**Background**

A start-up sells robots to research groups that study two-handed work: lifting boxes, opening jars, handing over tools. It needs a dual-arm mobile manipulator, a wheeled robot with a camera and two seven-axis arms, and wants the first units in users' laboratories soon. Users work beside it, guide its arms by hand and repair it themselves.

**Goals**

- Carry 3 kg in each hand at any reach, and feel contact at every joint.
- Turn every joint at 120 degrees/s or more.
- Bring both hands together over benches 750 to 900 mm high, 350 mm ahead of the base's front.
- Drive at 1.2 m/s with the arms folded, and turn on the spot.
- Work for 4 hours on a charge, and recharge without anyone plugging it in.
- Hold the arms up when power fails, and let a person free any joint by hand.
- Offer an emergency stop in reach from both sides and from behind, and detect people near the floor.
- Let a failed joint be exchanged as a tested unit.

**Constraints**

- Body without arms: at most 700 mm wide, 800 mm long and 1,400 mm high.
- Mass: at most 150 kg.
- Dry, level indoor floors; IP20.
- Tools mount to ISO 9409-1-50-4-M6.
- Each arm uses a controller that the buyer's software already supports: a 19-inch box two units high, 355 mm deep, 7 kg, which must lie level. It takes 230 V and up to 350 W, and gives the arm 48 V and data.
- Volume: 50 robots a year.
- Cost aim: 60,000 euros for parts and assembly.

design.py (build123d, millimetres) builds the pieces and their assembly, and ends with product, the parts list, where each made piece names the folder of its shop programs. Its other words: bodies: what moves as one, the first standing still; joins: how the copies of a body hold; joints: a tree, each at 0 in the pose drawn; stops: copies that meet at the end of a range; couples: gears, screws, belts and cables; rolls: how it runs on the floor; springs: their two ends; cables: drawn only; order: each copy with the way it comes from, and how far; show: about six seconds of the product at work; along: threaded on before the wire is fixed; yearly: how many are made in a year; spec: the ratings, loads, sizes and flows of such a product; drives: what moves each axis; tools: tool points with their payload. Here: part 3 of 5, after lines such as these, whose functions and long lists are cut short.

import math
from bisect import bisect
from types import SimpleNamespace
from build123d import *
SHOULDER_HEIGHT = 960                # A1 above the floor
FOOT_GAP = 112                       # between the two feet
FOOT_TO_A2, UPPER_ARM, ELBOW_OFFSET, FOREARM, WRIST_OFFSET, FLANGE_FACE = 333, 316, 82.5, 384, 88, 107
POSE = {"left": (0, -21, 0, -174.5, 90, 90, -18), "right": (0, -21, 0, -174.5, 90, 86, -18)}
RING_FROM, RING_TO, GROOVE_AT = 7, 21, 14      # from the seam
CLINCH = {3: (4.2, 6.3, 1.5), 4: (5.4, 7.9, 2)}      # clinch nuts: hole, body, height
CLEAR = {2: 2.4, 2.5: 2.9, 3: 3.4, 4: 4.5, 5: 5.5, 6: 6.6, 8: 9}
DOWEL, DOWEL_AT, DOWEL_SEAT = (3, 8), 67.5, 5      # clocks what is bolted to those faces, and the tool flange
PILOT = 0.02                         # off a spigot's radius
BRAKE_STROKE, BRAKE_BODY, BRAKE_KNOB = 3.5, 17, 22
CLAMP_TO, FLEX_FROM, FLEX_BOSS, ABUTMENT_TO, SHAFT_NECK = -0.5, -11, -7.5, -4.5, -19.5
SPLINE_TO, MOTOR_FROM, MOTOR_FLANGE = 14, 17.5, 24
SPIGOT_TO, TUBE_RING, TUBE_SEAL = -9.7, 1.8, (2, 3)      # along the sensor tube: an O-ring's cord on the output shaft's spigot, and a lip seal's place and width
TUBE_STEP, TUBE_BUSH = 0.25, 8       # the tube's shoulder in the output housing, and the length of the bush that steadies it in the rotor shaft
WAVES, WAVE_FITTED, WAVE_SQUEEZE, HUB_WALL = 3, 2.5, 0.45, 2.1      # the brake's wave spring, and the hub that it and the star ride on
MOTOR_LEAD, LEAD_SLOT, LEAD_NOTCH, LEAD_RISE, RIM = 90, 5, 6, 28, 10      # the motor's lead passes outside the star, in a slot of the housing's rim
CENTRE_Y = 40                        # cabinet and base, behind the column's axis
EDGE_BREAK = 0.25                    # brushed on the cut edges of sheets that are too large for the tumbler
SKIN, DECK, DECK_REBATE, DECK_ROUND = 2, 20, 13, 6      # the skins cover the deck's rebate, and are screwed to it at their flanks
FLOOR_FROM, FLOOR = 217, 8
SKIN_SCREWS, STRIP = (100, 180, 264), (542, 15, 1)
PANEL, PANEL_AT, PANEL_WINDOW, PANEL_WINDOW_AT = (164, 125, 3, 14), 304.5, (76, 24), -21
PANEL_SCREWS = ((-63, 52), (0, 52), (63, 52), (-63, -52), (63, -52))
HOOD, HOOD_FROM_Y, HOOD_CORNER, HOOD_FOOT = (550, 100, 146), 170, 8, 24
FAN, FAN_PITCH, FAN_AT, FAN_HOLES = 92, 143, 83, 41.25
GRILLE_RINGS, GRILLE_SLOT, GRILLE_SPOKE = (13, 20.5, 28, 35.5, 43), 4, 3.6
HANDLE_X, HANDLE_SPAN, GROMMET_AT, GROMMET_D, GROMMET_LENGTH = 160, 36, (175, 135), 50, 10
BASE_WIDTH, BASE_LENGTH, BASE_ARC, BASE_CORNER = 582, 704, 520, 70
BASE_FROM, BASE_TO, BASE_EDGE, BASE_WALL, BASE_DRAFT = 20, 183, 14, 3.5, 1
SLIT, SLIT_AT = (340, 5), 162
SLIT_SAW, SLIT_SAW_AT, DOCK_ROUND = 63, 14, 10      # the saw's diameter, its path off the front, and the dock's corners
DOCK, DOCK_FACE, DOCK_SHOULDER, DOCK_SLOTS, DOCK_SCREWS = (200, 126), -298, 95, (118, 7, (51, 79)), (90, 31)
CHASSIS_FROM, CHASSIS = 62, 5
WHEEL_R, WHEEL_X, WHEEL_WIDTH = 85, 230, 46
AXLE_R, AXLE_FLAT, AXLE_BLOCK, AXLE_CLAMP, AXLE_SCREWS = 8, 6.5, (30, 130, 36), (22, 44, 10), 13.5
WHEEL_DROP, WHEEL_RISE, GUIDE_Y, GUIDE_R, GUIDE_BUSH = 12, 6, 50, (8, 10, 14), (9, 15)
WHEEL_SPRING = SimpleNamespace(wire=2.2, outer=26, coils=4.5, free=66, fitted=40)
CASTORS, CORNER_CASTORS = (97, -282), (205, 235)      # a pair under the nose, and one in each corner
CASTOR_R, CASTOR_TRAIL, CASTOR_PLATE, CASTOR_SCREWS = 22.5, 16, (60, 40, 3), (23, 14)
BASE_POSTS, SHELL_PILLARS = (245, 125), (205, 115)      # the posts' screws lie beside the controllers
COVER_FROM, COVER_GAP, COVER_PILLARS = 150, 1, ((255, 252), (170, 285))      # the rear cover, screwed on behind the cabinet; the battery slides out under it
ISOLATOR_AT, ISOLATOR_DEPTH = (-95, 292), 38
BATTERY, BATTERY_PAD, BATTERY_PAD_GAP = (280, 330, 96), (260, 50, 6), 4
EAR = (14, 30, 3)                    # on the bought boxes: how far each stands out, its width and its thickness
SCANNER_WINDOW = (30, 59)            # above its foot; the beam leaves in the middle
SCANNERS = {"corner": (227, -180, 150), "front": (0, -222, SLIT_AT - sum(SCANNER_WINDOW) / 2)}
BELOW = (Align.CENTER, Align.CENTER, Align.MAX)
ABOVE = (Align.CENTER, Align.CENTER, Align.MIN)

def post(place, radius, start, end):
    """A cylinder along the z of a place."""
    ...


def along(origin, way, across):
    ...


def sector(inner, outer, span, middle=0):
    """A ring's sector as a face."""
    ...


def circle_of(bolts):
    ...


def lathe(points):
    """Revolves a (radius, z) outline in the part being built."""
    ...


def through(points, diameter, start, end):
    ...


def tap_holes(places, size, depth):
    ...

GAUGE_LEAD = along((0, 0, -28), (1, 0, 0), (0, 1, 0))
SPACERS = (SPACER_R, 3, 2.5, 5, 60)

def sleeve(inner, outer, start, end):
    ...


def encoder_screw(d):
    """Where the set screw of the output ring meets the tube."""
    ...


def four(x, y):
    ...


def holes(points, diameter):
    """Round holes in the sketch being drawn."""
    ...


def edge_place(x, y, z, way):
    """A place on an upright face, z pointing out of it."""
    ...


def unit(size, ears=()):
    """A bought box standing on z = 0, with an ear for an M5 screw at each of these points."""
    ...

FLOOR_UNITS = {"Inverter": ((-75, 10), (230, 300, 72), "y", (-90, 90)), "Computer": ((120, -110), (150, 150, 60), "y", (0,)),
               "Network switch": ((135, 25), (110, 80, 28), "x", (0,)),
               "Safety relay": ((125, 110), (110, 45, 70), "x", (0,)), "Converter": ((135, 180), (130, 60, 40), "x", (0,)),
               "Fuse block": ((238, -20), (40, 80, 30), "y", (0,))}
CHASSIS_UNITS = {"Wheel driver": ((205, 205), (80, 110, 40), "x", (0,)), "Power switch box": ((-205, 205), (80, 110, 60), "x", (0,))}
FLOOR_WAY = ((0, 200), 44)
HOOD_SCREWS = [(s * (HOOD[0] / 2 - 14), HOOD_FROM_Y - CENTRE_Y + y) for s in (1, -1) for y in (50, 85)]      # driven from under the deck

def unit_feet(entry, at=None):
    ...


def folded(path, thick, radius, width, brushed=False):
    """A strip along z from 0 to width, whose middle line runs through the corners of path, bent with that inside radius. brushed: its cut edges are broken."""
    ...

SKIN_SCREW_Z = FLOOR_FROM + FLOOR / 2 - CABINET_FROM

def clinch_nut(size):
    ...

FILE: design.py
def make_clinch_nut_m3():
    return clinch_nut(3)


def make_clinch_nut_m4():
    return clinch_nut(4)


def make_trim_strip():
    with BuildPart() as strip:
        with BuildSketch():
            Rectangle(*STRIP[:2])
            holes([(s * x, SKIN_SCREW_Z - STRIP[1] / 2) for x in SKIN_SCREWS for s in (1, -1)], CLEAR[4])
        extrude(amount=STRIP[2])
        chamfer(strip.faces().sort_by(Axis.Z)[-1].outer_wire().edges(), EDGE_BREAK)
    return strip.part


def make_front_panel():
    with BuildPart() as panel:
        with BuildSketch():
            RectangleRounded(PANEL[0], PANEL[1], PANEL[3])
            holes(PANEL_SCREWS, CLEAR[3])
            with Locations((0, PANEL_WINDOW_AT)):
                RectangleRounded(*PANEL_WINDOW, 2, mode=Mode.SUBTRACT)
        extrude(amount=PANEL[2])
    return panel.part


def make_display():
    with BuildPart() as display:
        with BuildSketch():
            RectangleRounded(PANEL_WINDOW[0] - 0.4, PANEL_WINDOW[1] - 0.4, 2)
        extrude(amount=PANEL[2] - 0.8)
        Box(88, 36, 12, align=BELOW)
    return display.part


def make_grommet():
    with BuildPart() as grommet:
        lathe([(19, -GROMMET_LENGTH), (GROMMET_D / 2 - 0.1, -GROMMET_LENGTH), (GROMMET_D / 2 - 0.1, 0), (29, 0), (29, 2), (27, 3.5), (4, 3.5), (4, 1.5), (19, 1.5)])
    return grommet.part


# ---------------------------------------------------------------- fan housing; drawn lying on its back: x across, y up, z toward the front
HOOD_PATH = [(s * x, y) for s, run in ((-1, 1), (1, -1))
             for x, y in (((HOOD[0] - SKIN) / 2 - HOOD_FOOT, SKIN / 2), ((HOOD[0] - SKIN) / 2, SKIN / 2), ((HOOD[0] - SKIN) / 2, HOOD[2] - SKIN / 2))[::run]]
HOOD_BEND = HOOD_CORNER - SKIN - 2
FANS = [((k - 1.5) * FAN_PITCH, FAN_AT) for k in range(4)]
FAN_STUDS = [(x + s * FAN_HOLES, y + s * FAN_HOLES) for x, y in FANS for s in (1, -1)]
HANDLE_HOLES = [along((s * HANDLE_X + t * HANDLE_SPAN / 2, HOOD[2], HOOD[1] - 16), (0, 1, 0), (1, 0, 0)) for s in (1, -1) for t in (1, -1)]
HOOD_FOOT_HOLES = [along((x, SKIN, HOOD_FROM_Y + HOOD[1] - CENTRE_Y - y), (0, 1, 0), (1, 0, 0)) for x, y in HOOD_SCREWS]
HOOD_SIDE_HOLES = [along((s * HOOD[0] / 2, y, 13), (s, 0, 0), (0, 1, 0)) for s in (1, -1) for y in (30, 116)]
STOP_BUTTON_AT, FLANK_STOP_AT, STOP_BUTTON_HOLE = (0, 100), 44, 22.4
# A stop button on each side too, as high as the one behind; its nut lies between the fans and the back's flange
FLANK_STOPS = [along((s * HOOD[0] / 2, STOP_BUTTON_AT[1], FLANK_STOP_AT), (s, 0, 0), (0, 1, 0)) for s in (1, -1)]


def make_fan_hood():
    with BuildPart() as hood:
        add(folded(HOOD_PATH, SKIN, HOOD_BEND, HOOD[1], brushed=True))
        for places, d in ((HOOD_FOOT_HOLES, CLINCH[4][0]), (HOOD_SIDE_HOLES, CLEAR[4]), (HANDLE_HOLES, CLEAR[3]), (FLANK_STOPS, STOP_BUTTON_HOLE)):
            add([post(place, d / 2, 1, -3) for place in places], mode=Mode.SUBTRACT)
    return hood.part


def grille(grow=0):
    half = GRILLE_SLOT / 2 + grow
    with BuildSketch(mode=Mode.PRIVATE) as slots:
        for r in GRILLE_RINGS:
            add([sector(r - half, r + half, 45 - math.degrees((GRILLE_SPOKE - 2 * grow) / r), a) for a in range(0, 360, 45)])
        Circle(4.5 + grow)
    return slots.sketch


def make_fan_panel():
    narrow, wide = (Pos(0, 0, SKIN - EDGE_BREAK + grow) * grille(grow) for grow in (-EDGE_BREAK, 2 * EDGE_BREAK))
    broken_edges = [Solid.make_loft([slot.outer_wire(), wide.faces().sort_by_distance(slot.center())[0].outer_wire()], ruled=True) for slot in narrow.faces()]
    with BuildPart() as panel:
        with BuildSketch():
            with Locations((0, HOOD[2] / 2)):
                RectangleRounded(HOOD[0], HOOD[2], HOOD_BEND + SKIN)
            add([Pos(x, y) * grille() for x, y in FANS], mode=Mode.SUBTRACT)
            holes(FAN_STUDS, 4.2)
        extrude(amount=SKIN)
        chamfer(panel.faces().sort_by(Axis.Z)[-1].outer_wire().edges(), EDGE_BREAK)
        add([Pos(x, y) * edge for x, y in FANS for edge in broken_edges], mode=Mode.SUBTRACT)
    return panel.part


BACK_PATH = [(s * (HOOD[0] / 2 - 1.5 * SKIN - 0.1), y) for s, y in ((-1, 22), (-1, SKIN / 2), (1, SKIN / 2), (1, 22))]
BACK_FROM, BACK_HEIGHT = 7, HOOD[2] - 14
BACK_NUTS = [edge_place(math.copysign(HOOD[0] / 2 - SKIN - 0.1, p.position.X), 13, p.position.Y - BACK_FROM, (p.position.X, 0, 0)) for p in HOOD_SIDE_HOLES]
STOP_BUTTON_PLACE = edge_place(STOP_BUTTON_AT[0], 0, STOP_BUTTON_AT[1] - BACK_FROM, (0, -1, 0))


def make_fan_back():
    """Stands as it is folded: y toward the front, z up."""
    with BuildPart() as back:
        add(folded(BACK_PATH, SKIN, SKIN, BACK_HEIGHT, brushed=True))
        add([post(place, CLINCH[4][0] / 2, 1, -3) for place in BACK_NUTS], mode=Mode.SUBTRACT)
        add(post(STOP_BUTTON_PLACE, STOP_BUTTON_HOLE / 2, 1, -3), mode=Mode.SUBTRACT)
    return back.part


def make_fan():
    with BuildPart() as fan:
        with BuildSketch():
            RectangleRounded(FAN, FAN, 5)
            holes(four(FAN_HOLES, FAN_HOLES), 3.6)
            add([sector(17, 44, 30, a) for a in range(0, 360, 60)], mode=Mode.SUBTRACT)
        extrude(amount=-25)
    return fan.part


def make_fan_standoff():
    return sleeve(1.5, 2.1, 0, 8)


def make_handle():
    with BuildPart() as handle:
        with BuildLine(Plane.XZ) as path:
            Line((-HANDLE_SPAN / 2, 0), (-HANDLE_SPAN / 2, 5))
            CenterArc((0, 5), HANDLE_SPAN / 2, 180, -180)
            Line((HANDLE_SPAN / 2, 5), (HANDLE_SPAN / 2, 0))
        with BuildSketch():
            with Locations((-HANDLE_SPAN / 2, 0)):
                Circle(3)
        sweep(path=path.line)
        through([(s * HANDLE_SPAN / 2, 0) for s in (1, -1)], 3, 0, 5)
    return handle.part


def make_stop_button():
    with BuildPart() as button:
        lathe([(0, -40), (11, -40), (11, 0), (15, 0), (15, 6), (9, 6), (9, 14), (20, 14), (20, 20), (12, 26), (0, 27)])
    return button.part


def make_stop_button_nut():
    return sleeve(11, 14.5, 0, 5)


# ================================================================ base; origins at its centre
def base_plan(inset):
    """Straight sides and arched ends."""
    with BuildSketch(mode=Mode.PRIVATE) as plan:
        Rectangle(BASE_WIDTH - 2 * inset, BASE_LENGTH)
        for s in (1, -1):
            with Locations((0, s * (BASE_ARC - BASE_LENGTH / 2))):
                Circle(BASE_ARC - inset, mode=Mode.INTERSECT)
        fillet([v for v in plan.vertices() if abs(v.X) > 100 and abs(v.Y) > 100], BASE_CORNER - inset)
    return plan.sketch.face()


def base_body(wall, start=BASE_FROM):
    """The shell's outside, which the hollow forming tool gives, or with its wall the inside."""
    with BuildPart(mode=Mode.PRIVATE) as body:
        extrude(Pos(0, 0, start) * base_plan(wall - (BASE_FROM - start) * math.tan(math.radians(BASE_DRAFT))), BASE_TO - wall - start, dir=(0, 0, 1),
                taper=BASE_DRAFT)
        fillet(body.edges().group_by(Axis.Z)[-1], BASE_EDGE - wall)
    return body.part


def dock_outline(grow):
    """Seen from the front: upright sides and an arched top."""
    half = DOCK[0] / 2
    with BuildSketch(mode=Mode.PRIVATE) as outline:
        with BuildLine():
            Polyline((-half, DOCK_SHOULDER), (-half, BASE_FROM - 9), (half, BASE_FROM - 9), (half, DOCK_SHOULDER))
            ThreePointArc((half, DOCK_SHOULDER), (0, DOCK[1]), (-half, DOCK_SHOULDER))
        make_face()
        fillet(outline.vertices().group_by(Axis.Y)[-1], DOCK_ROUND)
        if grow:
            offset(amount=grow)
    return outline.sketch.face()


def from_front(face, y, depth):
    return Solid.extrude(Plane((0, y, 0), (1, 0, 0), (0, -1, 0)) * face, (0, depth, 0))


def slot_face(length, width, z):
    with BuildSketch(mode=Mode.PRIVATE) as slot:
        with Locations((0, z)):
            SlotOverall(length, width)
    return slot.sketch.face()


CORNER_SCANNER = (SCANNERS["corner"][0], SCANNERS["corner"][1] - CENTRE_Y)
SHELL_HOLES = [*((p, 34) for p in four(*BASE_POSTS)), (CORNER_SCANNER, 72)]
COVER_SCREW_POINTS = [(s * x, y) for x, y in COVER_PILLARS for s in (1, -1)]


def slit_path():
    """The way of the saw that cuts the scanner's slit."""
    half = math.degrees(math.asin(SLIT[0] / 2 / BASE_ARC)) - 3
    return Edge.make_circle(BASE_ARC + SLIT_SAW_AT, Plane((0, BASE_ARC - BASE_LENGTH / 2, 0)), 270 - half, 270 + half)


def base_forming(way):
    """What lies ahead of the cover's seam (-1) or behind it (1)."""
    with BuildPart(mode=Mode.PRIVATE) as forming:
        add(base_body(0))
        add(base_body(BASE_WALL, BASE_FROM - 5), mode=Mode.SUBTRACT)
        split(bisect_by=Plane((0, COVER_FROM + way * COVER_GAP / 2, 0), z_dir=(0, way, 0)))
    return forming.part


def make_base_cover():
    """Slides off backward; its slot passes the cables."""
    with BuildPart() as cover:
        add(base_forming(1))
        through(COVER_SCREW_POINTS, 6, BASE_TO - 9, BASE_TO)
        through([ISOLATOR_AT], STOP_BUTTON_HOLE, BASE_TO - 9, BASE_TO)
        with BuildSketch(Plane.XY.offset(BASE_TO)):
            SlotCenterPoint((0, COVER_FROM), FLOOR_WAY[0], FLOOR_WAY[1])
        extrude(amount=-9, mode=Mode.SUBTRACT)
    return cover.part


def make_isolator():
    """The battery's key switch, which stands through the cover; the cover's top is z = 0."""
    with BuildPart() as switch:
        lathe([(0, -BASE_WALL - ISOLATOR_DEPTH), (22, -BASE_WALL - ISOLATOR_DEPTH), (22, -BASE_WALL), (11, -BASE_WALL), (11, 8), (5, 8), (5, 14), (0, 14)])
        with BuildSketch(Plane.XY.offset(14)):
            SlotOverall(20, 6)
        extrude(amount=14)
    return switch.part


def make_base_shell():
    with BuildPart() as shell:
        add(base_forming(-1))
        add(from_front(dock_outline(0), -BASE_LENGTH / 2 - 1, 50), mode=Mode.SUBTRACT)
        with BuildSketch(Plane.XY.offset(SLIT_AT)):
            SlotArc(slit_path(), SLIT_SAW)
        extrude(amount=SLIT[1] / 2, both=True, mode=Mode.SUBTRACT)
        for point, d in (*SHELL_HOLES, *((p, 6) for p in four(*SHELL_PILLARS))):
            through([point], d, BASE_TO - 9, BASE_TO)
    return shell.part


DOCK_Y = DOCK_FACE - CENTRE_Y
DOCK_BACK = DOCK_Y + 8


def make_dock_panel():
    """The sunk panel with the slots of the charging contacts; above its flat it leans out to the shell."""
    length, width, levels = DOCK_SLOTS
    with BuildPart() as panel:
        add(from_front(dock_outline(-0.4), -BASE_LENGTH / 2, DOCK_BACK + BASE_LENGTH / 2))
        add(base_body(0), mode=Mode.INTERSECT)
        with BuildSketch(Plane.YZ):
            Polygon((DOCK_Y, 0), (DOCK_Y, DOCK_SHOULDER - 3), (-BASE_LENGTH / 2, DOCK[1] + 1), (-BASE_LENGTH / 2 - 5, DOCK[1] + 1), (-BASE_LENGTH / 2 - 5, 0),
                    align=None)
        extrude(amount=DOCK[0], both=True, mode=Mode.SUBTRACT)
        add([from_front(slot_face(length, width, z), DOCK_Y - 1, 6) for z in levels] + [post(edge_place(40, DOCK_Y, z, (0, -1, 0)), 3, 0, -9) for z in levels],
            mode=Mode.SUBTRACT)
        add([post(edge_place(s * DOCK_SCREWS[0], DOCK_Y, DOCK_SCREWS[1], (0, -1, 0)), CLEAR[4] / 2, 1, -9) for s in (1, -1)], mode=Mode.SUBTRACT)
    return panel.part


def make_charging_contact():
    with BuildPart() as contact:
        extrude(slot_face(DOCK_SLOTS[0] - 0.4, DOCK_SLOTS[1] - 0.4, 0), 2)
    return contact.part


DOCK_TAB_PATH, DOCK_TAB_WIDTH, BRACKET = [(DOCK_BACK + 1.5, BASE_FROM + 2), (DOCK_BACK + 1.5, CHASSIS_FROM + CHASSIS + 1.5),
                                          (DOCK_BACK + 36, CHASSIS_FROM + CHASSIS + 1.5)], 18, 3
DOCK_TAB_SCREW = DOCK_BACK + 23
DOCK_TAB_NUT = along((DOCK_BACK, DOCK_SCREWS[1], DOCK_TAB_WIDTH / 2), (-1, 0, 0), (0, 1, 0))
DOCK_TAB_HOLE = along((DOCK_TAB_SCREW, CHASSIS_FROM + CHASSIS + BRACKET, DOCK_TAB_WIDTH / 2), (0, 1, 0), (1, 0, 0))


def make_dock_tab():
    """x runs back, y up."""
    with BuildPart() as tab:
        add(folded(DOCK_TAB_PATH, BRACKET, BRACKET, DOCK_TAB_WIDTH))
        add([post(DOCK_TAB_NUT, CLINCH[4][0] / 2, 1, -4), post(DOCK_TAB_HOLE, CLEAR[5] / 2, 1, -4)], mode=Mode.SUBTRACT)
    return tab.part


CHASSIS_TO = CHASSIS_FROM + CHASSIS
# Top-hat brackets on the chassis: where (x, y from the centre), inner span, height of the top face, width, and its turn.
HATS = {"Battery strap": ((0, -100), BATTERY[0] + 8, BATTERY[2] + BATTERY_PAD_GAP + BRACKET, 60, 0),
        "Corner scanner stand": (CORNER_SCANNER, 90, SCANNERS["corner"][2] - CHASSIS_TO, 36, 55),
        "Front scanner stand": ((0, SCANNERS["front"][1] - CENTRE_Y), 76, SCANNERS["front"][2] - CHASSIS_TO, 50, 0)}
HAT_FOOT, SCANNER_FEET = 22, [(-22, 0), (22, 0)]


def hat_path(span, height):
    x = (span + BRACKET) / 2
    return [(s * u, v) for s, run in ((-1, 1), (1, -1)) for u, v in ((x + HAT_FOOT, BRACKET / 2), (x, BRACKET / 2), (x, height - BRACKET / 2))[::run]]


def hat_feet(name):
    return [s * (HATS[name][1] / 2 + HAT_FOOT - 5) for s in (1, -1)]


def hat_place(name):
    (x, y), _, _, width, turn = HATS[name]
    return Pos(x, y) * Rot(0, 0, turn) * Pos(0, width / 2, 0) * Rot(90, 0, 0)


def hat_holes(name):
    _, _, height, width, _ = HATS[name]
    points = [(x, BRACKET, CLEAR[5]) for x in hat_feet(name)] + [(x, height, CLEAR[4]) for x, _ in SCANNER_FEET if "scanner" in name]
    return [(along((x, y, width / 2), (0, 1, 0), (1, 0, 0)), d) for x, y, d in points]


def top_hat(name):
    _, span, height, width, _ = HATS[name]
    with BuildPart() as hat:
        add(folded(hat_path(span, height), BRACKET, BRACKET, width))
        add([post(place, d / 2, 1, -4) for place, d in hat_holes(name)], mode=Mode.SUBTRACT)
    return hat.part


def make_battery_strap():
    return top_hat("Battery strap")


def make_corner_scanner_stand():
    return top_hat("Corner scanner stand")


def make_front_scanner_stand():
    return top_hat("Front scanner stand")


AXLE_X = WHEEL_X - WHEEL_WIDTH / 2 - 3 - AXLE_BLOCK[0] / 2
GUIDE_POSTS = four(AXLE_X, GUIDE_Y)
CASTOR_PLACES = [(CASTORS[0], CASTORS[1]), (-CASTORS[0], CASTORS[1]), *four(*CORNER_CASTORS)]
BATTERY_FEET = [(x, (BATTERY[1] + EAR[0]) / 2) for x in (-70, 0, 70)]
CHASSIS_TAPS = [*((s * DOCK_SCREWS[0], DOCK_TAB_SCREW) for s in (1, -1)), *(tuple((hat_place(name) * Pos(x, 0, HATS[name][3] / 2)).position)[:2]
                                                                            for name in HATS for x in hat_feet(name))]


def make_chassis():
    with BuildPart() as plate:
        with BuildSketch():
            add(base_plan(8))
            with Locations((0, DOCK_BACK + 9 - 20)):
                Rectangle(BASE_WIDTH, 40, mode=Mode.SUBTRACT)
            with Locations(*((s * (WHEEL_X + 30), 0) for s in (1, -1))):
                RectangleRounded(WHEEL_WIDTH + 66, 2 * WHEEL_R + 8, 8, mode=Mode.SUBTRACT)
            with Locations(*((s * (AXLE_X + 10), 0) for s in (1, -1))):      # for the axle and its clamp
                RectangleRounded(AXLE_BLOCK[0] + 32, AXLE_CLAMP[1] + 8, 6, mode=Mode.SUBTRACT)
            holes(four(*BASE_POSTS) + GUIDE_POSTS, CLEAR[8])
            holes(four(*SHELL_PILLARS) + COVER_SCREW_POINTS, CLEAR[5])
            holes(CHASSIS_TAPS + BATTERY_FEET + [p for entry in CHASSIS_UNITS.values() for p in unit_feet(entry)], 5)
            holes([(x + dx, y + dy) for x, y in CASTOR_PLACES for dx, dy in four(*CASTOR_SCREWS)], 5)
        extrude(amount=CHASSIS)
        underside, top = plate.faces().filter_by(Axis.Z).sort_by(Axis.Z)
        chamfer([*underside.edges(), *top.outer_wire().edges()], EDGE_BREAK)
    return plate.part


def pillar_outline(radius, length):
    return [(0, 0), (radius - 0.5, 0), (radius, 0.5), (radius, length - 0.5), (radius - 0.5, length), (0, length)]


def pillar(radius, length, size):
    with BuildPart() as bar:
        lathe(pillar_outline(radius, length))
        tap_holes([Pos(0, 0, length), Rot(180, 0, 0)], size, 2.5 * size)
    return bar.part


BASE_POST, SHELL_PILLAR = (15, FLOOR_FROM - CHASSIS_TO, 8), (9, BASE_TO - BASE_WALL - CHASSIS_TO, 5)


def make_base_post():
    return pillar(*BASE_POST)


def make_shell_pillar():
    return pillar(*SHELL_PILLAR)


AXLE_Z = WHEEL_R - CHASSIS_TO - WHEEL_DROP      # above the block's underside, which ends 0.5 short of the axle's flat
AXLE_TAPS = [Pos(0, s * AXLE_SCREWS) * Rot(180, 0, 0) for s in (1, -1)]
GUIDE_STEP, GUIDE_HEAD = WHEEL_DROP + AXLE_BLOCK[2] + WHEEL_RISE, WHEEL_DROP + AXLE_BLOCK[2] + WHEEL_SPRING.fitted
GUIDE_POST = [(0, 0), (GUIDE_R[0] - 1, 0), (GUIDE_R[0] - PILOT, 1), (GUIDE_R[0] - PILOT, GUIDE_STEP), (GUIDE_R[1], GUIDE_STEP), (GUIDE_R[1], GUIDE_HEAD),
              (GUIDE_R[2], GUIDE_HEAD), (GUIDE_R[2], GUIDE_HEAD + 5.5), (GUIDE_R[2] - 0.5, GUIDE_HEAD + 6), (0, GUIDE_HEAD + 6)]


def axle_seat():
    """Open below, so that the wheel drops out through the chassis once its clamp is off."""
    with BuildSketch(Plane.YZ, mode=Mode.PRIVATE) as outline:
        with Locations((0, AXLE_Z - AXLE_R)):
            SlotCenterToCenter(2 * AXLE_R, 2 * AXLE_R, rotation=90)
    return outline.sketch


def make_axle_block():
    with BuildPart() as block:
        Box(*AXLE_BLOCK, align=ABOVE)
        extrude(axle_seat(), AXLE_BLOCK[0], both=True, mode=Mode.SUBTRACT)
        through([(0, s * GUIDE_Y) for s in (1, -1)], 2 * GUIDE_BUSH[0], 0, AXLE_BLOCK[2])
        tap_holes(AXLE_TAPS, 6, 17)
    return block.part


def make_axle_clamp():
    """Lies across the axle's flat and squeezes the axle into its seat: 65 N m before an edge of the flat lifts."""
    with BuildPart() as clamp:
        with BuildSketch():
            RectangleRounded(*AXLE_CLAMP[:2], 3)
            holes([(0, s * AXLE_SCREWS) for s in (1, -1)], CLEAR[6])
        extrude(amount=AXLE_CLAMP[2])
    return clamp.part


def make_guide_post():
    """Its step stops the wheel's rise, and its head seats the spring."""
    with BuildPart() as guide:
        lathe(GUIDE_POST)
        tap_holes([Rot(180, 0, 0)], 8, 20)
    return guide.part


def make_guide_bush():
    return sleeve(GUIDE_R[0] + 0.01, GUIDE_BUSH[0] + 0.01, 0, GUIDE_BUSH[1])


def make_wheel_spring():
    return sleeve(WHEEL_SPRING.outer / 2 - WHEEL_SPRING.wire, WHEEL_SPRING.outer / 2, 0, WHEEL_SPRING.fitted)

def make_wheel_stator():
    """A geared hub motor's axle and stator; z points outward from the wheel's middle, x toward the axle's flat."""
    half = WHEEL_WIDTH / 2
    with BuildPart() as axle:
        lathe([(0, -half - 35), (AXLE_R - PILOT, -half - 35), (AXLE_R - PILOT, -half - 3), (14, -half - 3), (14, -half + 6), (55, -half + 6), (55, half - 6),
               (0, half - 6)])
        add(Pos(AXLE_FLAT, -9, -half - 36) * Solid.make_box(3, 18, 30), mode=Mode.SUBTRACT)
    return axle.part


def make_wheel():
    half = WHEEL_WIDTH / 2
    with BuildPart() as wheel:
        lathe([(14.03, -half), (WHEEL_R - 5, -half), (WHEEL_R, -half + 6), (WHEEL_R, half - 6), (WHEEL_R - 5, half), (66, half), (62, half - 3), (0, half - 3),
               (0, half - 5.95), (55.5, half - 5.95), (55.5, 5.95 - half), (14.03, 5.95 - half)])
    return wheel.part


def make_castor_plate():
    with BuildPart() as plate:
        lathe([(0, -12), (6, -12), (6, -4), (16, -4), (16, 0), (0, 0)])
        with BuildSketch():
            RectangleRounded(*CASTOR_PLATE[:2], 4)
            holes(four(*CASTOR_SCREWS), CLEAR[5])
        extrude(amount=-CASTOR_PLATE[2])
    return plate.part


CASTOR_AXLE = edge_place(0, -CASTOR_TRAIL, CASTOR_R - CHASSIS_FROM, (1, 0, 0))


def make_castor_fork():
    with BuildPart() as fork:
        lathe([(6.03, -4.03), (16, -4.03), (16, -14), (0, -14), (0, -12.03), (6.03, -12.03)])
        with BuildSketch(Plane.YZ):
            Polygon((-14, -13), (-CASTOR_TRAIL - 9, -42), (-CASTOR_TRAIL, -49), (-CASTOR_TRAIL + 9, -44), (14, -13), align=None)
        extrude(amount=3, both=True)
        add(post(CASTOR_AXLE, 4.03, -9, 9), mode=Mode.SUBTRACT)
    return fork.part


def make_castor_wheel():
    half = [(4, 3.2), (CASTOR_R, 3.2), (CASTOR_R, 16), (CASTOR_R - 2, 18), (0, 18)]
    with BuildPart() as wheel:
        lathe([(r, -z) for r, z in half[::-1]] + half)
    return wheel.part


def make_scanner():
    with BuildPart() as scanner:
        lathe([(0, 0), (34, 0), (34, 28), (30, SCANNER_WINDOW[0]), *((19, z) for z in SCANNER_WINDOW), (17, 61), (0, 61)])
        through(SCANNER_FEET, 4, 0, 8)
    return scanner.part


def make_scanner_ring():
    with BuildPart() as ring:
        lathe([(33, -2.5), (35.8, -2.5), (35.8, 0), (43, 0), (42, 2.5), (33, 2.5)])
    return ring.part


def make_battery():
    return unit(BATTERY, BATTERY_FEET)


def make_battery_pad():
    """Drawn at its free thickness; the strap squeezes it by a third."""
    with BuildPart() as pad:
        Box(*BATTERY_PAD, align=BELOW)
    return pad.part


def boxed(name):
    entry = {**FLOOR_UNITS, **CHASSIS_UNITS}[name]
    return unit(entry[1], unit_feet(entry, (0, 0)))


def dowel(diameter, length):
    with BuildPart() as pin:
        lathe(pillar_outline(diameter / 2, length))
    return pin.part


def make_foot_pin():
    return dowel(6, 16)


def make_wrist_dowel():
    return dowel(*DOWEL)


# ================================================================ where each copy goes, and in what order
# Screws and ring nuts in the arms and the base are set with threadlocker, which also seals the flexspline's threads against the grease.
PLACES, BODIES, JOINS, JOINTS, COUPLES, DRIVES, TOOLS, CABLES, SCREWS = {}, {"base": []}, [], [], [], [], [], [], {}
STOPS, SPRINGS = [], []
UP, DOWN, FLIP = (0, 0, 1), (0, 0, -1), Rot(180, 0, 0)
WORLD, CENTRE = Location(), Pos(0, CENTRE_Y, 0)


def copy(piece, place, body="base"):
    PLACES.setdefault(piece, []).append(place)
    BODIES.setdefault(body, []).append(name := f"{piece}-{len(PLACES[piece])}")
    return name


def spot(place, point=(0, 0, 0)):
    return [round(v, 4) for v in (place * Pos(*point)).position]


def heading(place, way=UP):
    return [round(v, 6) for v in ((place * Pos(*way)).position - place.position).normalized()]


def put(names, place=WORLD, way=UP, travel=60):
    return {"put": [names] if isinstance(names, str) else list(names), "from": heading(place, way), "travel": travel}


def group(name, steps, place=WORLD, way=UP, travel=60):
    return [{"group": name, "steps": steps}, put("@" + name, place, way, travel)]


def screws(size, length, places, body="base", standard="ISO4762", travel=None):
    """The step that drives screws whose heads bear on these places, which all face one way."""
    kinds = {"ISO4762": "Cap screw M", "ISO7380": "Button screw M", "ISO10642": "Countersunk screw M", "ISO4026": "Set screw M", "TAPPING": "Tapping screw "}
    piece = kinds[standard] + f"{size}x{length}"
    SCREWS[piece] = (standard, size, length)
    return put([copy(piece, place, body) for place in places], places[0], UP, travel or length + 2)


def bolt_circle(bolts, place, body):
    return screws(bolts[2], bolts[3], [place * Pos(x, y) for x, y in circle_of(bolts)], body)


def under(place, z):
    """A place on a face that looks down."""
    return lambda x, y: place * Pos(x, y, z) * FLIP


def join(first, second, how):
    JOINS.append([first, second, how])


def hinge(name, on, moves, place, **more):
    JOINTS.append({"name": name, "type": "hinge", "on": on, "moves": moves, "at": spot(place), "axis": heading(place), **more})


def run(body, place, *points):
    """Points of a cable's way in one frame: (x, y, z), or with its direction (x, y, z, dx, dy, dz)."""
    return [(body, spot(place, p[:3]), heading(place, p[3:]) if len(p) > 3 else None) for p in points]


def cable(diameter, way, finish="black rubber"):
    """Where no direction is given, the cable runs from the point before to the point after."""
    toward = lambda a, b: (Vector(way[min(b, len(way) - 1)][1]) - Vector(way[max(a, 0)][1])).normalized() if 0 <= a and b < len(way) else Vector()
    CABLES.append({"d": diameter, "finish": finish,
                   "through": [[body, point, direction or [round(v, 4) for v in (toward(k - 1, k) + toward(k, k + 1)).normalized()]]
                               for k, (body, point, direction) in enumerate(way)]})


# ---------------------------------------------------------------- one drive
# The joint board's plugs, by radius and angle from the brake. Those that a lead carries through a sensor tube, a loop hole or the flange body are
# 7 across at most, and every bush is slit, so that each lead is fitted with its plugs on.
PLUGS = {"motor": (27, 130), "bus in": (25, 210), "bus out": (27, 241), "bus out 2": (27, 259), "data out": (19, 250), "tool": (29, 280), "grip": (29, 302),
         "keys": (29, 324), "gauges": (21, 328), "brake": (26, 27)}
PLUG_HEIGHT, SMALL_PLUG_HEIGHT, CONTACT_HEIGHT = 17.5, 6.5, 3      # mated: Micro-Fit and Nano-Fit; JST SH and Pico-Clasp
BUS_D, BUS_RISE = {"large": 4.5, "small": 4}, 156      # four power wires of 0.5 mm2 and a data pair in a braid; where it comes up past a board


def above(d, radius, angle, height):
    return *circle_of((radius, 1, angle))[0], d.face + height


def plug(d, name):
    """Where its lead leaves a plug."""
    return above(d, *PLUGS[name], PLUG_HEIGHT if name.startswith(("motor", "bus")) else SMALL_PLUG_HEIGHT)


def in_socket(d, name, way=DOWN):
    """Where that lead ends in the socket."""
    return *above(d, *PLUGS[name], CONTACT_HEIGHT), *way


def arch(start, end):
    """A lead's way up from one point, over in a half circle, and down to another."""
    across = Vector(end[:2]) - Vector(start[:2])
    crown = Vector(start[:2]) + across / 2 + Vector(0, 0, max(start[2], end[2]) + across.length / 2)
    return (*start, *UP), (*crown, *across), (*end, *DOWN)


def drive(name, d, fixed, output, turn, on, moves, housings):
    """A joint cartridge. fixed and output: the frames of its two grooved rings, z toward the motor, which stands at that turn. Gives its steps and the rings."""
    spin, slip, size, motor = name + " rotor", name + " star", " " + d.name, fixed * Rot(0, 0, turn)
    part = lambda piece, body, place=fixed: copy(piece + size, place, body)
    gear, cone = copy("Gear housing " + housings[0], fixed, on), copy("Output housing " + housings[1], output, moves)
    seal, inner, nut, spline, spline_foil = (part(piece, on) for piece in ("Shaft seal", "Roller inner", "Ring nut", "Circular spline", "Spline shim"))
    cup_foil, output_foil = (part(piece, moves, output) for piece in ("Cup shim", "Output shim"))
    outer, clamp, shaft, cup, gauge, sensor = (part(piece, moves, output) for piece in ("Roller outer", "Clamp ring", "Output shaft", "Flexspline",
                                                                                        "Strain gauge", "Sensor tube"))
    abutment, o_ring = part("Abutment ring", moves, output * Pos(0, 0, FLEX_BOSS)), part("Tube ring", moves, output * Pos(0, 0, (SPIGOT_TO + FLEX_BOSS) / 2))
    ring_place = motor * Rot(0, 0, 45)      # its set screw looks out over the board's low parts
    sensor_ring = part("Output encoder ring", moves, ring_place)
    case, winding, cover = (part(piece, on, motor) for piece in ("Motor housing", "Stator", "Motor cover"))
    axle, magnets, wave, rotor_ring, hub = (part(piece, spin) for piece in ("Rotor shaft", "Rotor", "Wave generator", "Rotor encoder ring", "Brake hub"))
    lip_seal, steady = part("Tube seal", spin, fixed * Pos(0, 0, TUBE_SEAL[0])), part("Tube bush", spin, fixed * Pos(0, 0, d.hub_to + 3.5 - TUBE_BUSH))
    spring, star = part("Brake spring", spin, fixed * Pos(0, 0, d.collar_to - WAVE_SQUEEZE / 2)), part("Brake star", slip, motor * Pos(0, 0, d.star_from))
    # The rotor's bearings have contact seals; the front one shuts the gear's grease out of the motor.
    balls = [[part(piece, body, fixed * Pos(0, 0, z)) for piece, body in (("Ball inner", spin), ("Ball outer", on))] for z in (MOTOR_FROM + 1, d.top - 0.5)]
    lock, catch, lead = motor * Pos(d.brake, 0, d.top + 3), name + " brake", motor * Rot(0, 0, MOTOR_LEAD)
    brake = [copy("Brake solenoid", lock, on), copy("Brake bolt", lock, catch)]
    spacers = [part("Board spacer", on, motor * Pos(x, y, d.top + 3)) for x, y in circle_of(SPACERS)]
    bushes = [copy("Motor lead bush", lead * Pos(d.lead, 0, d.top), on), copy("Gauge lead bush", output * GAUGE_LEAD * Pos(0, 0, d.roller[0] - 2), moves)]
    board = copy("Joint board", motor * Pos(0, 0, d.board), on)
    for first, second in ((seal, gear), (wave, axle), (balls[0][0], axle), (balls[1][0], axle), (hub, axle), (steady, axle), (lip_seal, wave)):
        join(first, second, "press")
    for first, second in ((gauge, shaft), (sensor, cone), (winding, case), (magnets, axle), (rotor_ring, axle), (balls[0][1], case), (balls[1][1], cover),
                          (bushes[0], cover), (bushes[1], cone)):
        join(first, second, "glue")
    rotor_set = [put(axle, fixed), put(steady, fixed, UP, 15), put(magnets, fixed, DOWN), put(spring, fixed, UP, 25),
                 *group(name + " clutch", [put(hub, fixed), put(star, fixed, DOWN, 10)], fixed, UP, 25), put(balls[1], fixed)]
    motor_set = [put(case, fixed), put(winding, fixed), put(balls[0], fixed), *group(name + " rotor set", rotor_set, fixed, UP, 70),
                 put(cover, fixed, UP, 20), put(bushes[0], fixed, UP, 10), bolt_circle(d.cover_bolts, motor * Pos(0, 0, d.top + 3), on),
                 put(wave, fixed, DOWN, 20), put(lip_seal, fixed, DOWN, 10)]
    steps = [put(gear, fixed), put(seal, fixed, DOWN, 15), *group(name + " bearing", [put([inner, outer], fixed), put(clamp, fixed, UP, 10)], fixed, DOWN, 30),
             put(nut, fixed, DOWN, 15),
             put(spline_foil, fixed, UP, 25), put(spline, fixed, UP, 25), bolt_circle(d.spline_bolts, fixed * Pos(0, 0, SPLINE_TO), on),
             *group(name + " torque sensor", [put(shaft, fixed), put(gauge, output, (1, 0, 0), 25)], fixed, DOWN, 20),
             put(cup_foil, fixed, UP, 40), put(cup, fixed, UP, 40), put(o_ring, fixed, UP, 35), put(abutment, fixed, UP, 35),
             bolt_circle(d.flex_bolts, output * Pos(0, 0, ABUTMENT_TO), moves) | {"travel": 45},
             put(output_foil, fixed, DOWN, 10), *group(name + " output", [put(cone, fixed), put(sensor, fixed, UP, 50)], fixed, DOWN, 140),
             put(bushes[1], output * GAUGE_LEAD, UP, 15),
             screws(*d.clamp_bolts[2:4], [under(output, d.sunk - RING_TO)(x, y) for x, y in circle_of(d.clamp_bolts)], moves),
             screws(*d.far_bolts[2:4], [under(output, d.end)(x, y) for x, y in circle_of(d.far_bolts)], moves),
             *group(name + " motor", motor_set, fixed, UP, 80), bolt_circle(d.motor_bolts, fixed * Pos(0, 0, MOTOR_FLANGE), on),
             put(brake, fixed, UP, 15), put(spacers, fixed, UP, 15), put(rotor_ring, fixed, UP, 20), put(board, fixed, UP, 20),
             bolt_circle(SPACERS, motor * Pos(0, 0, d.face), on),
             put(sensor_ring, fixed, UP, 15), screws(3, 4, [ring_place * encoder_screw(d) * Pos(0, 0, 4)], moves, "ISO4026")]
    hinge(spin, on, spin, fixed * FLIP)
    hinge(slip, spin, slip, fixed * FLIP, holds_by=[spring, star])
    # The coil holds the bolt back; without power its spring drives it to the end of its stroke, between the star's arms.
    JOINTS.append({"name": catch, "type": "slide", "on": on, "moves": catch, "at": spot(lock), "axis": heading(lock, DOWN), "range": [0, BRAKE_STROKE],
                   "holds_by": brake})
    COUPLES.append({"follows": spin, "drive": name, "ratio": -d.ratio, "between": [wave, cup], "unit": True})
    DRIVES.append({"joint": name, "by": [winding, magnets], "rated": d.rated, "peak": d.peak, "speed": d.speed, "brake": True})
    cable(3, run(on, lead, (d.stator - 2, 0, d.stator_to - 4, 1, 0, 1), (d.lead, 0, d.top - 1, *UP), (d.lead, 0, d.top + 3, *UP), (LEAD_RISE, 0, d.face + 9, *UP))
          + run(on, motor, *arch(above(d, LEAD_RISE, MOTOR_LEAD, PLUG_HEIGHT), plug(d, "motor")), in_socket(d, "motor")), "red rubber")
    cable(1.2, run(on, motor, *arch((d.brake - 3, 3.2, d.top + 3 + BRAKE_BODY), plug(d, "brake")), in_socket(d, "brake")), "blue rubber")
    lane = d.tube - d.tube_wall - 0.9
    cable(1.2, run(moves, output, (d.waist + 0.7, 0, -28, 1, 0, 0), (d.roller[0] + 3, 0, -28, 1, 0, 0), (d.roller[0] + 6.4, 0, -32, *DOWN),
                   (d.far + 5, 0, d.end + 0.5), (d.far - 1, 0, d.end - 2.5, -1, 0, 0), (lane + 4, 0, d.end - 3, -1, 0, 0), (lane, 0, d.end + 1, *UP),
                   (lane, 0, d.tube_to + 1, *UP))
          + run(on, motor, *arch(spot(motor.inverse() * output, (lane, 0, d.tube_to + 1)), plug(d, "gauges"))[1:], in_socket(d, "gauges")),
          "white rubber")
    return SimpleNamespace(steps=steps, name=name, gear=gear, cone=cone, d=d, fixed=fixed, motor=motor, output=output, on=on, moves=moves)


def laid_in(cartridge, place, way=UP):
    return group(cartridge.name + " drive", cartridge.steps, place, way, 130)


def leaving(cartridge, name, aside=0):
    """A lead from a plug of a joint's board, over and down its sensor tube, to the link beyond."""
    d = cartridge.d
    mouth = spot(cartridge.motor.inverse() * cartridge.output, (aside, 0, d.tube_to + 1))
    return (run(cartridge.on, cartridge.motor, in_socket(d, name, UP), *arch(plug(d, name), mouth))
            + run(cartridge.moves, cartridge.output, (aside, 0, d.end + 3, *DOWN)))


def arriving(cartridge, rise=0):
    """The bus at its plug. With rise, it comes up past the board at that radius and arches over."""
    d = cartridge.d
    return run(cartridge.on, cartridge.motor, *arch(above(d, rise, BUS_RISE, PLUG_HEIGHT), plug(d, "bus in"))[0 if rise else 2:], in_socket(d, "bus in"))


def bus(cartridge, way):
    """From one board to the next; the wires of its second power plug and its data plug join the braid."""
    start = leaving(cartridge, "bus out")
    cable(BUS_D[cartridge.d.name], start + way)
    for name, diameter in (("bus out 2", 2.6), ("data out", 1.6)):
        cable(diameter, leaving(cartridge, name)[:-1])


# ---------------------------------------------------------------- one arm
def frame(x, y, origin=(0, 0, 0)):
    return Plane(origin, x, Vector(x).cross(Vector(y))).location


def link_frames(side):
    """The foot's frame and those of links 1 to 7, each with z along its axis."""
    out = 1 if side == "right" else -1
    frames = [Plane((out * FOOT_GAP / 2, 0, SHOULDER_HEIGHT), DOWN, (out, 0, 0)).location]
    chain = ((0, 0, FOOT_TO_A2), (-90, 0, 0), (90, 0, UPPER_ARM), (90, ELBOW_OFFSET, 0), (-90, -ELBOW_OFFSET, FOREARM), (90, 0, 0), (90, WRIST_OFFSET, 0))
    for (twist, offset, length), angle in zip(chain, POSE[side]):
        frames.append(frames[-1] * Rot(twist, 0, 0) * Pos(offset, 0, length) * Rot(0, 0, angle))
    return frames
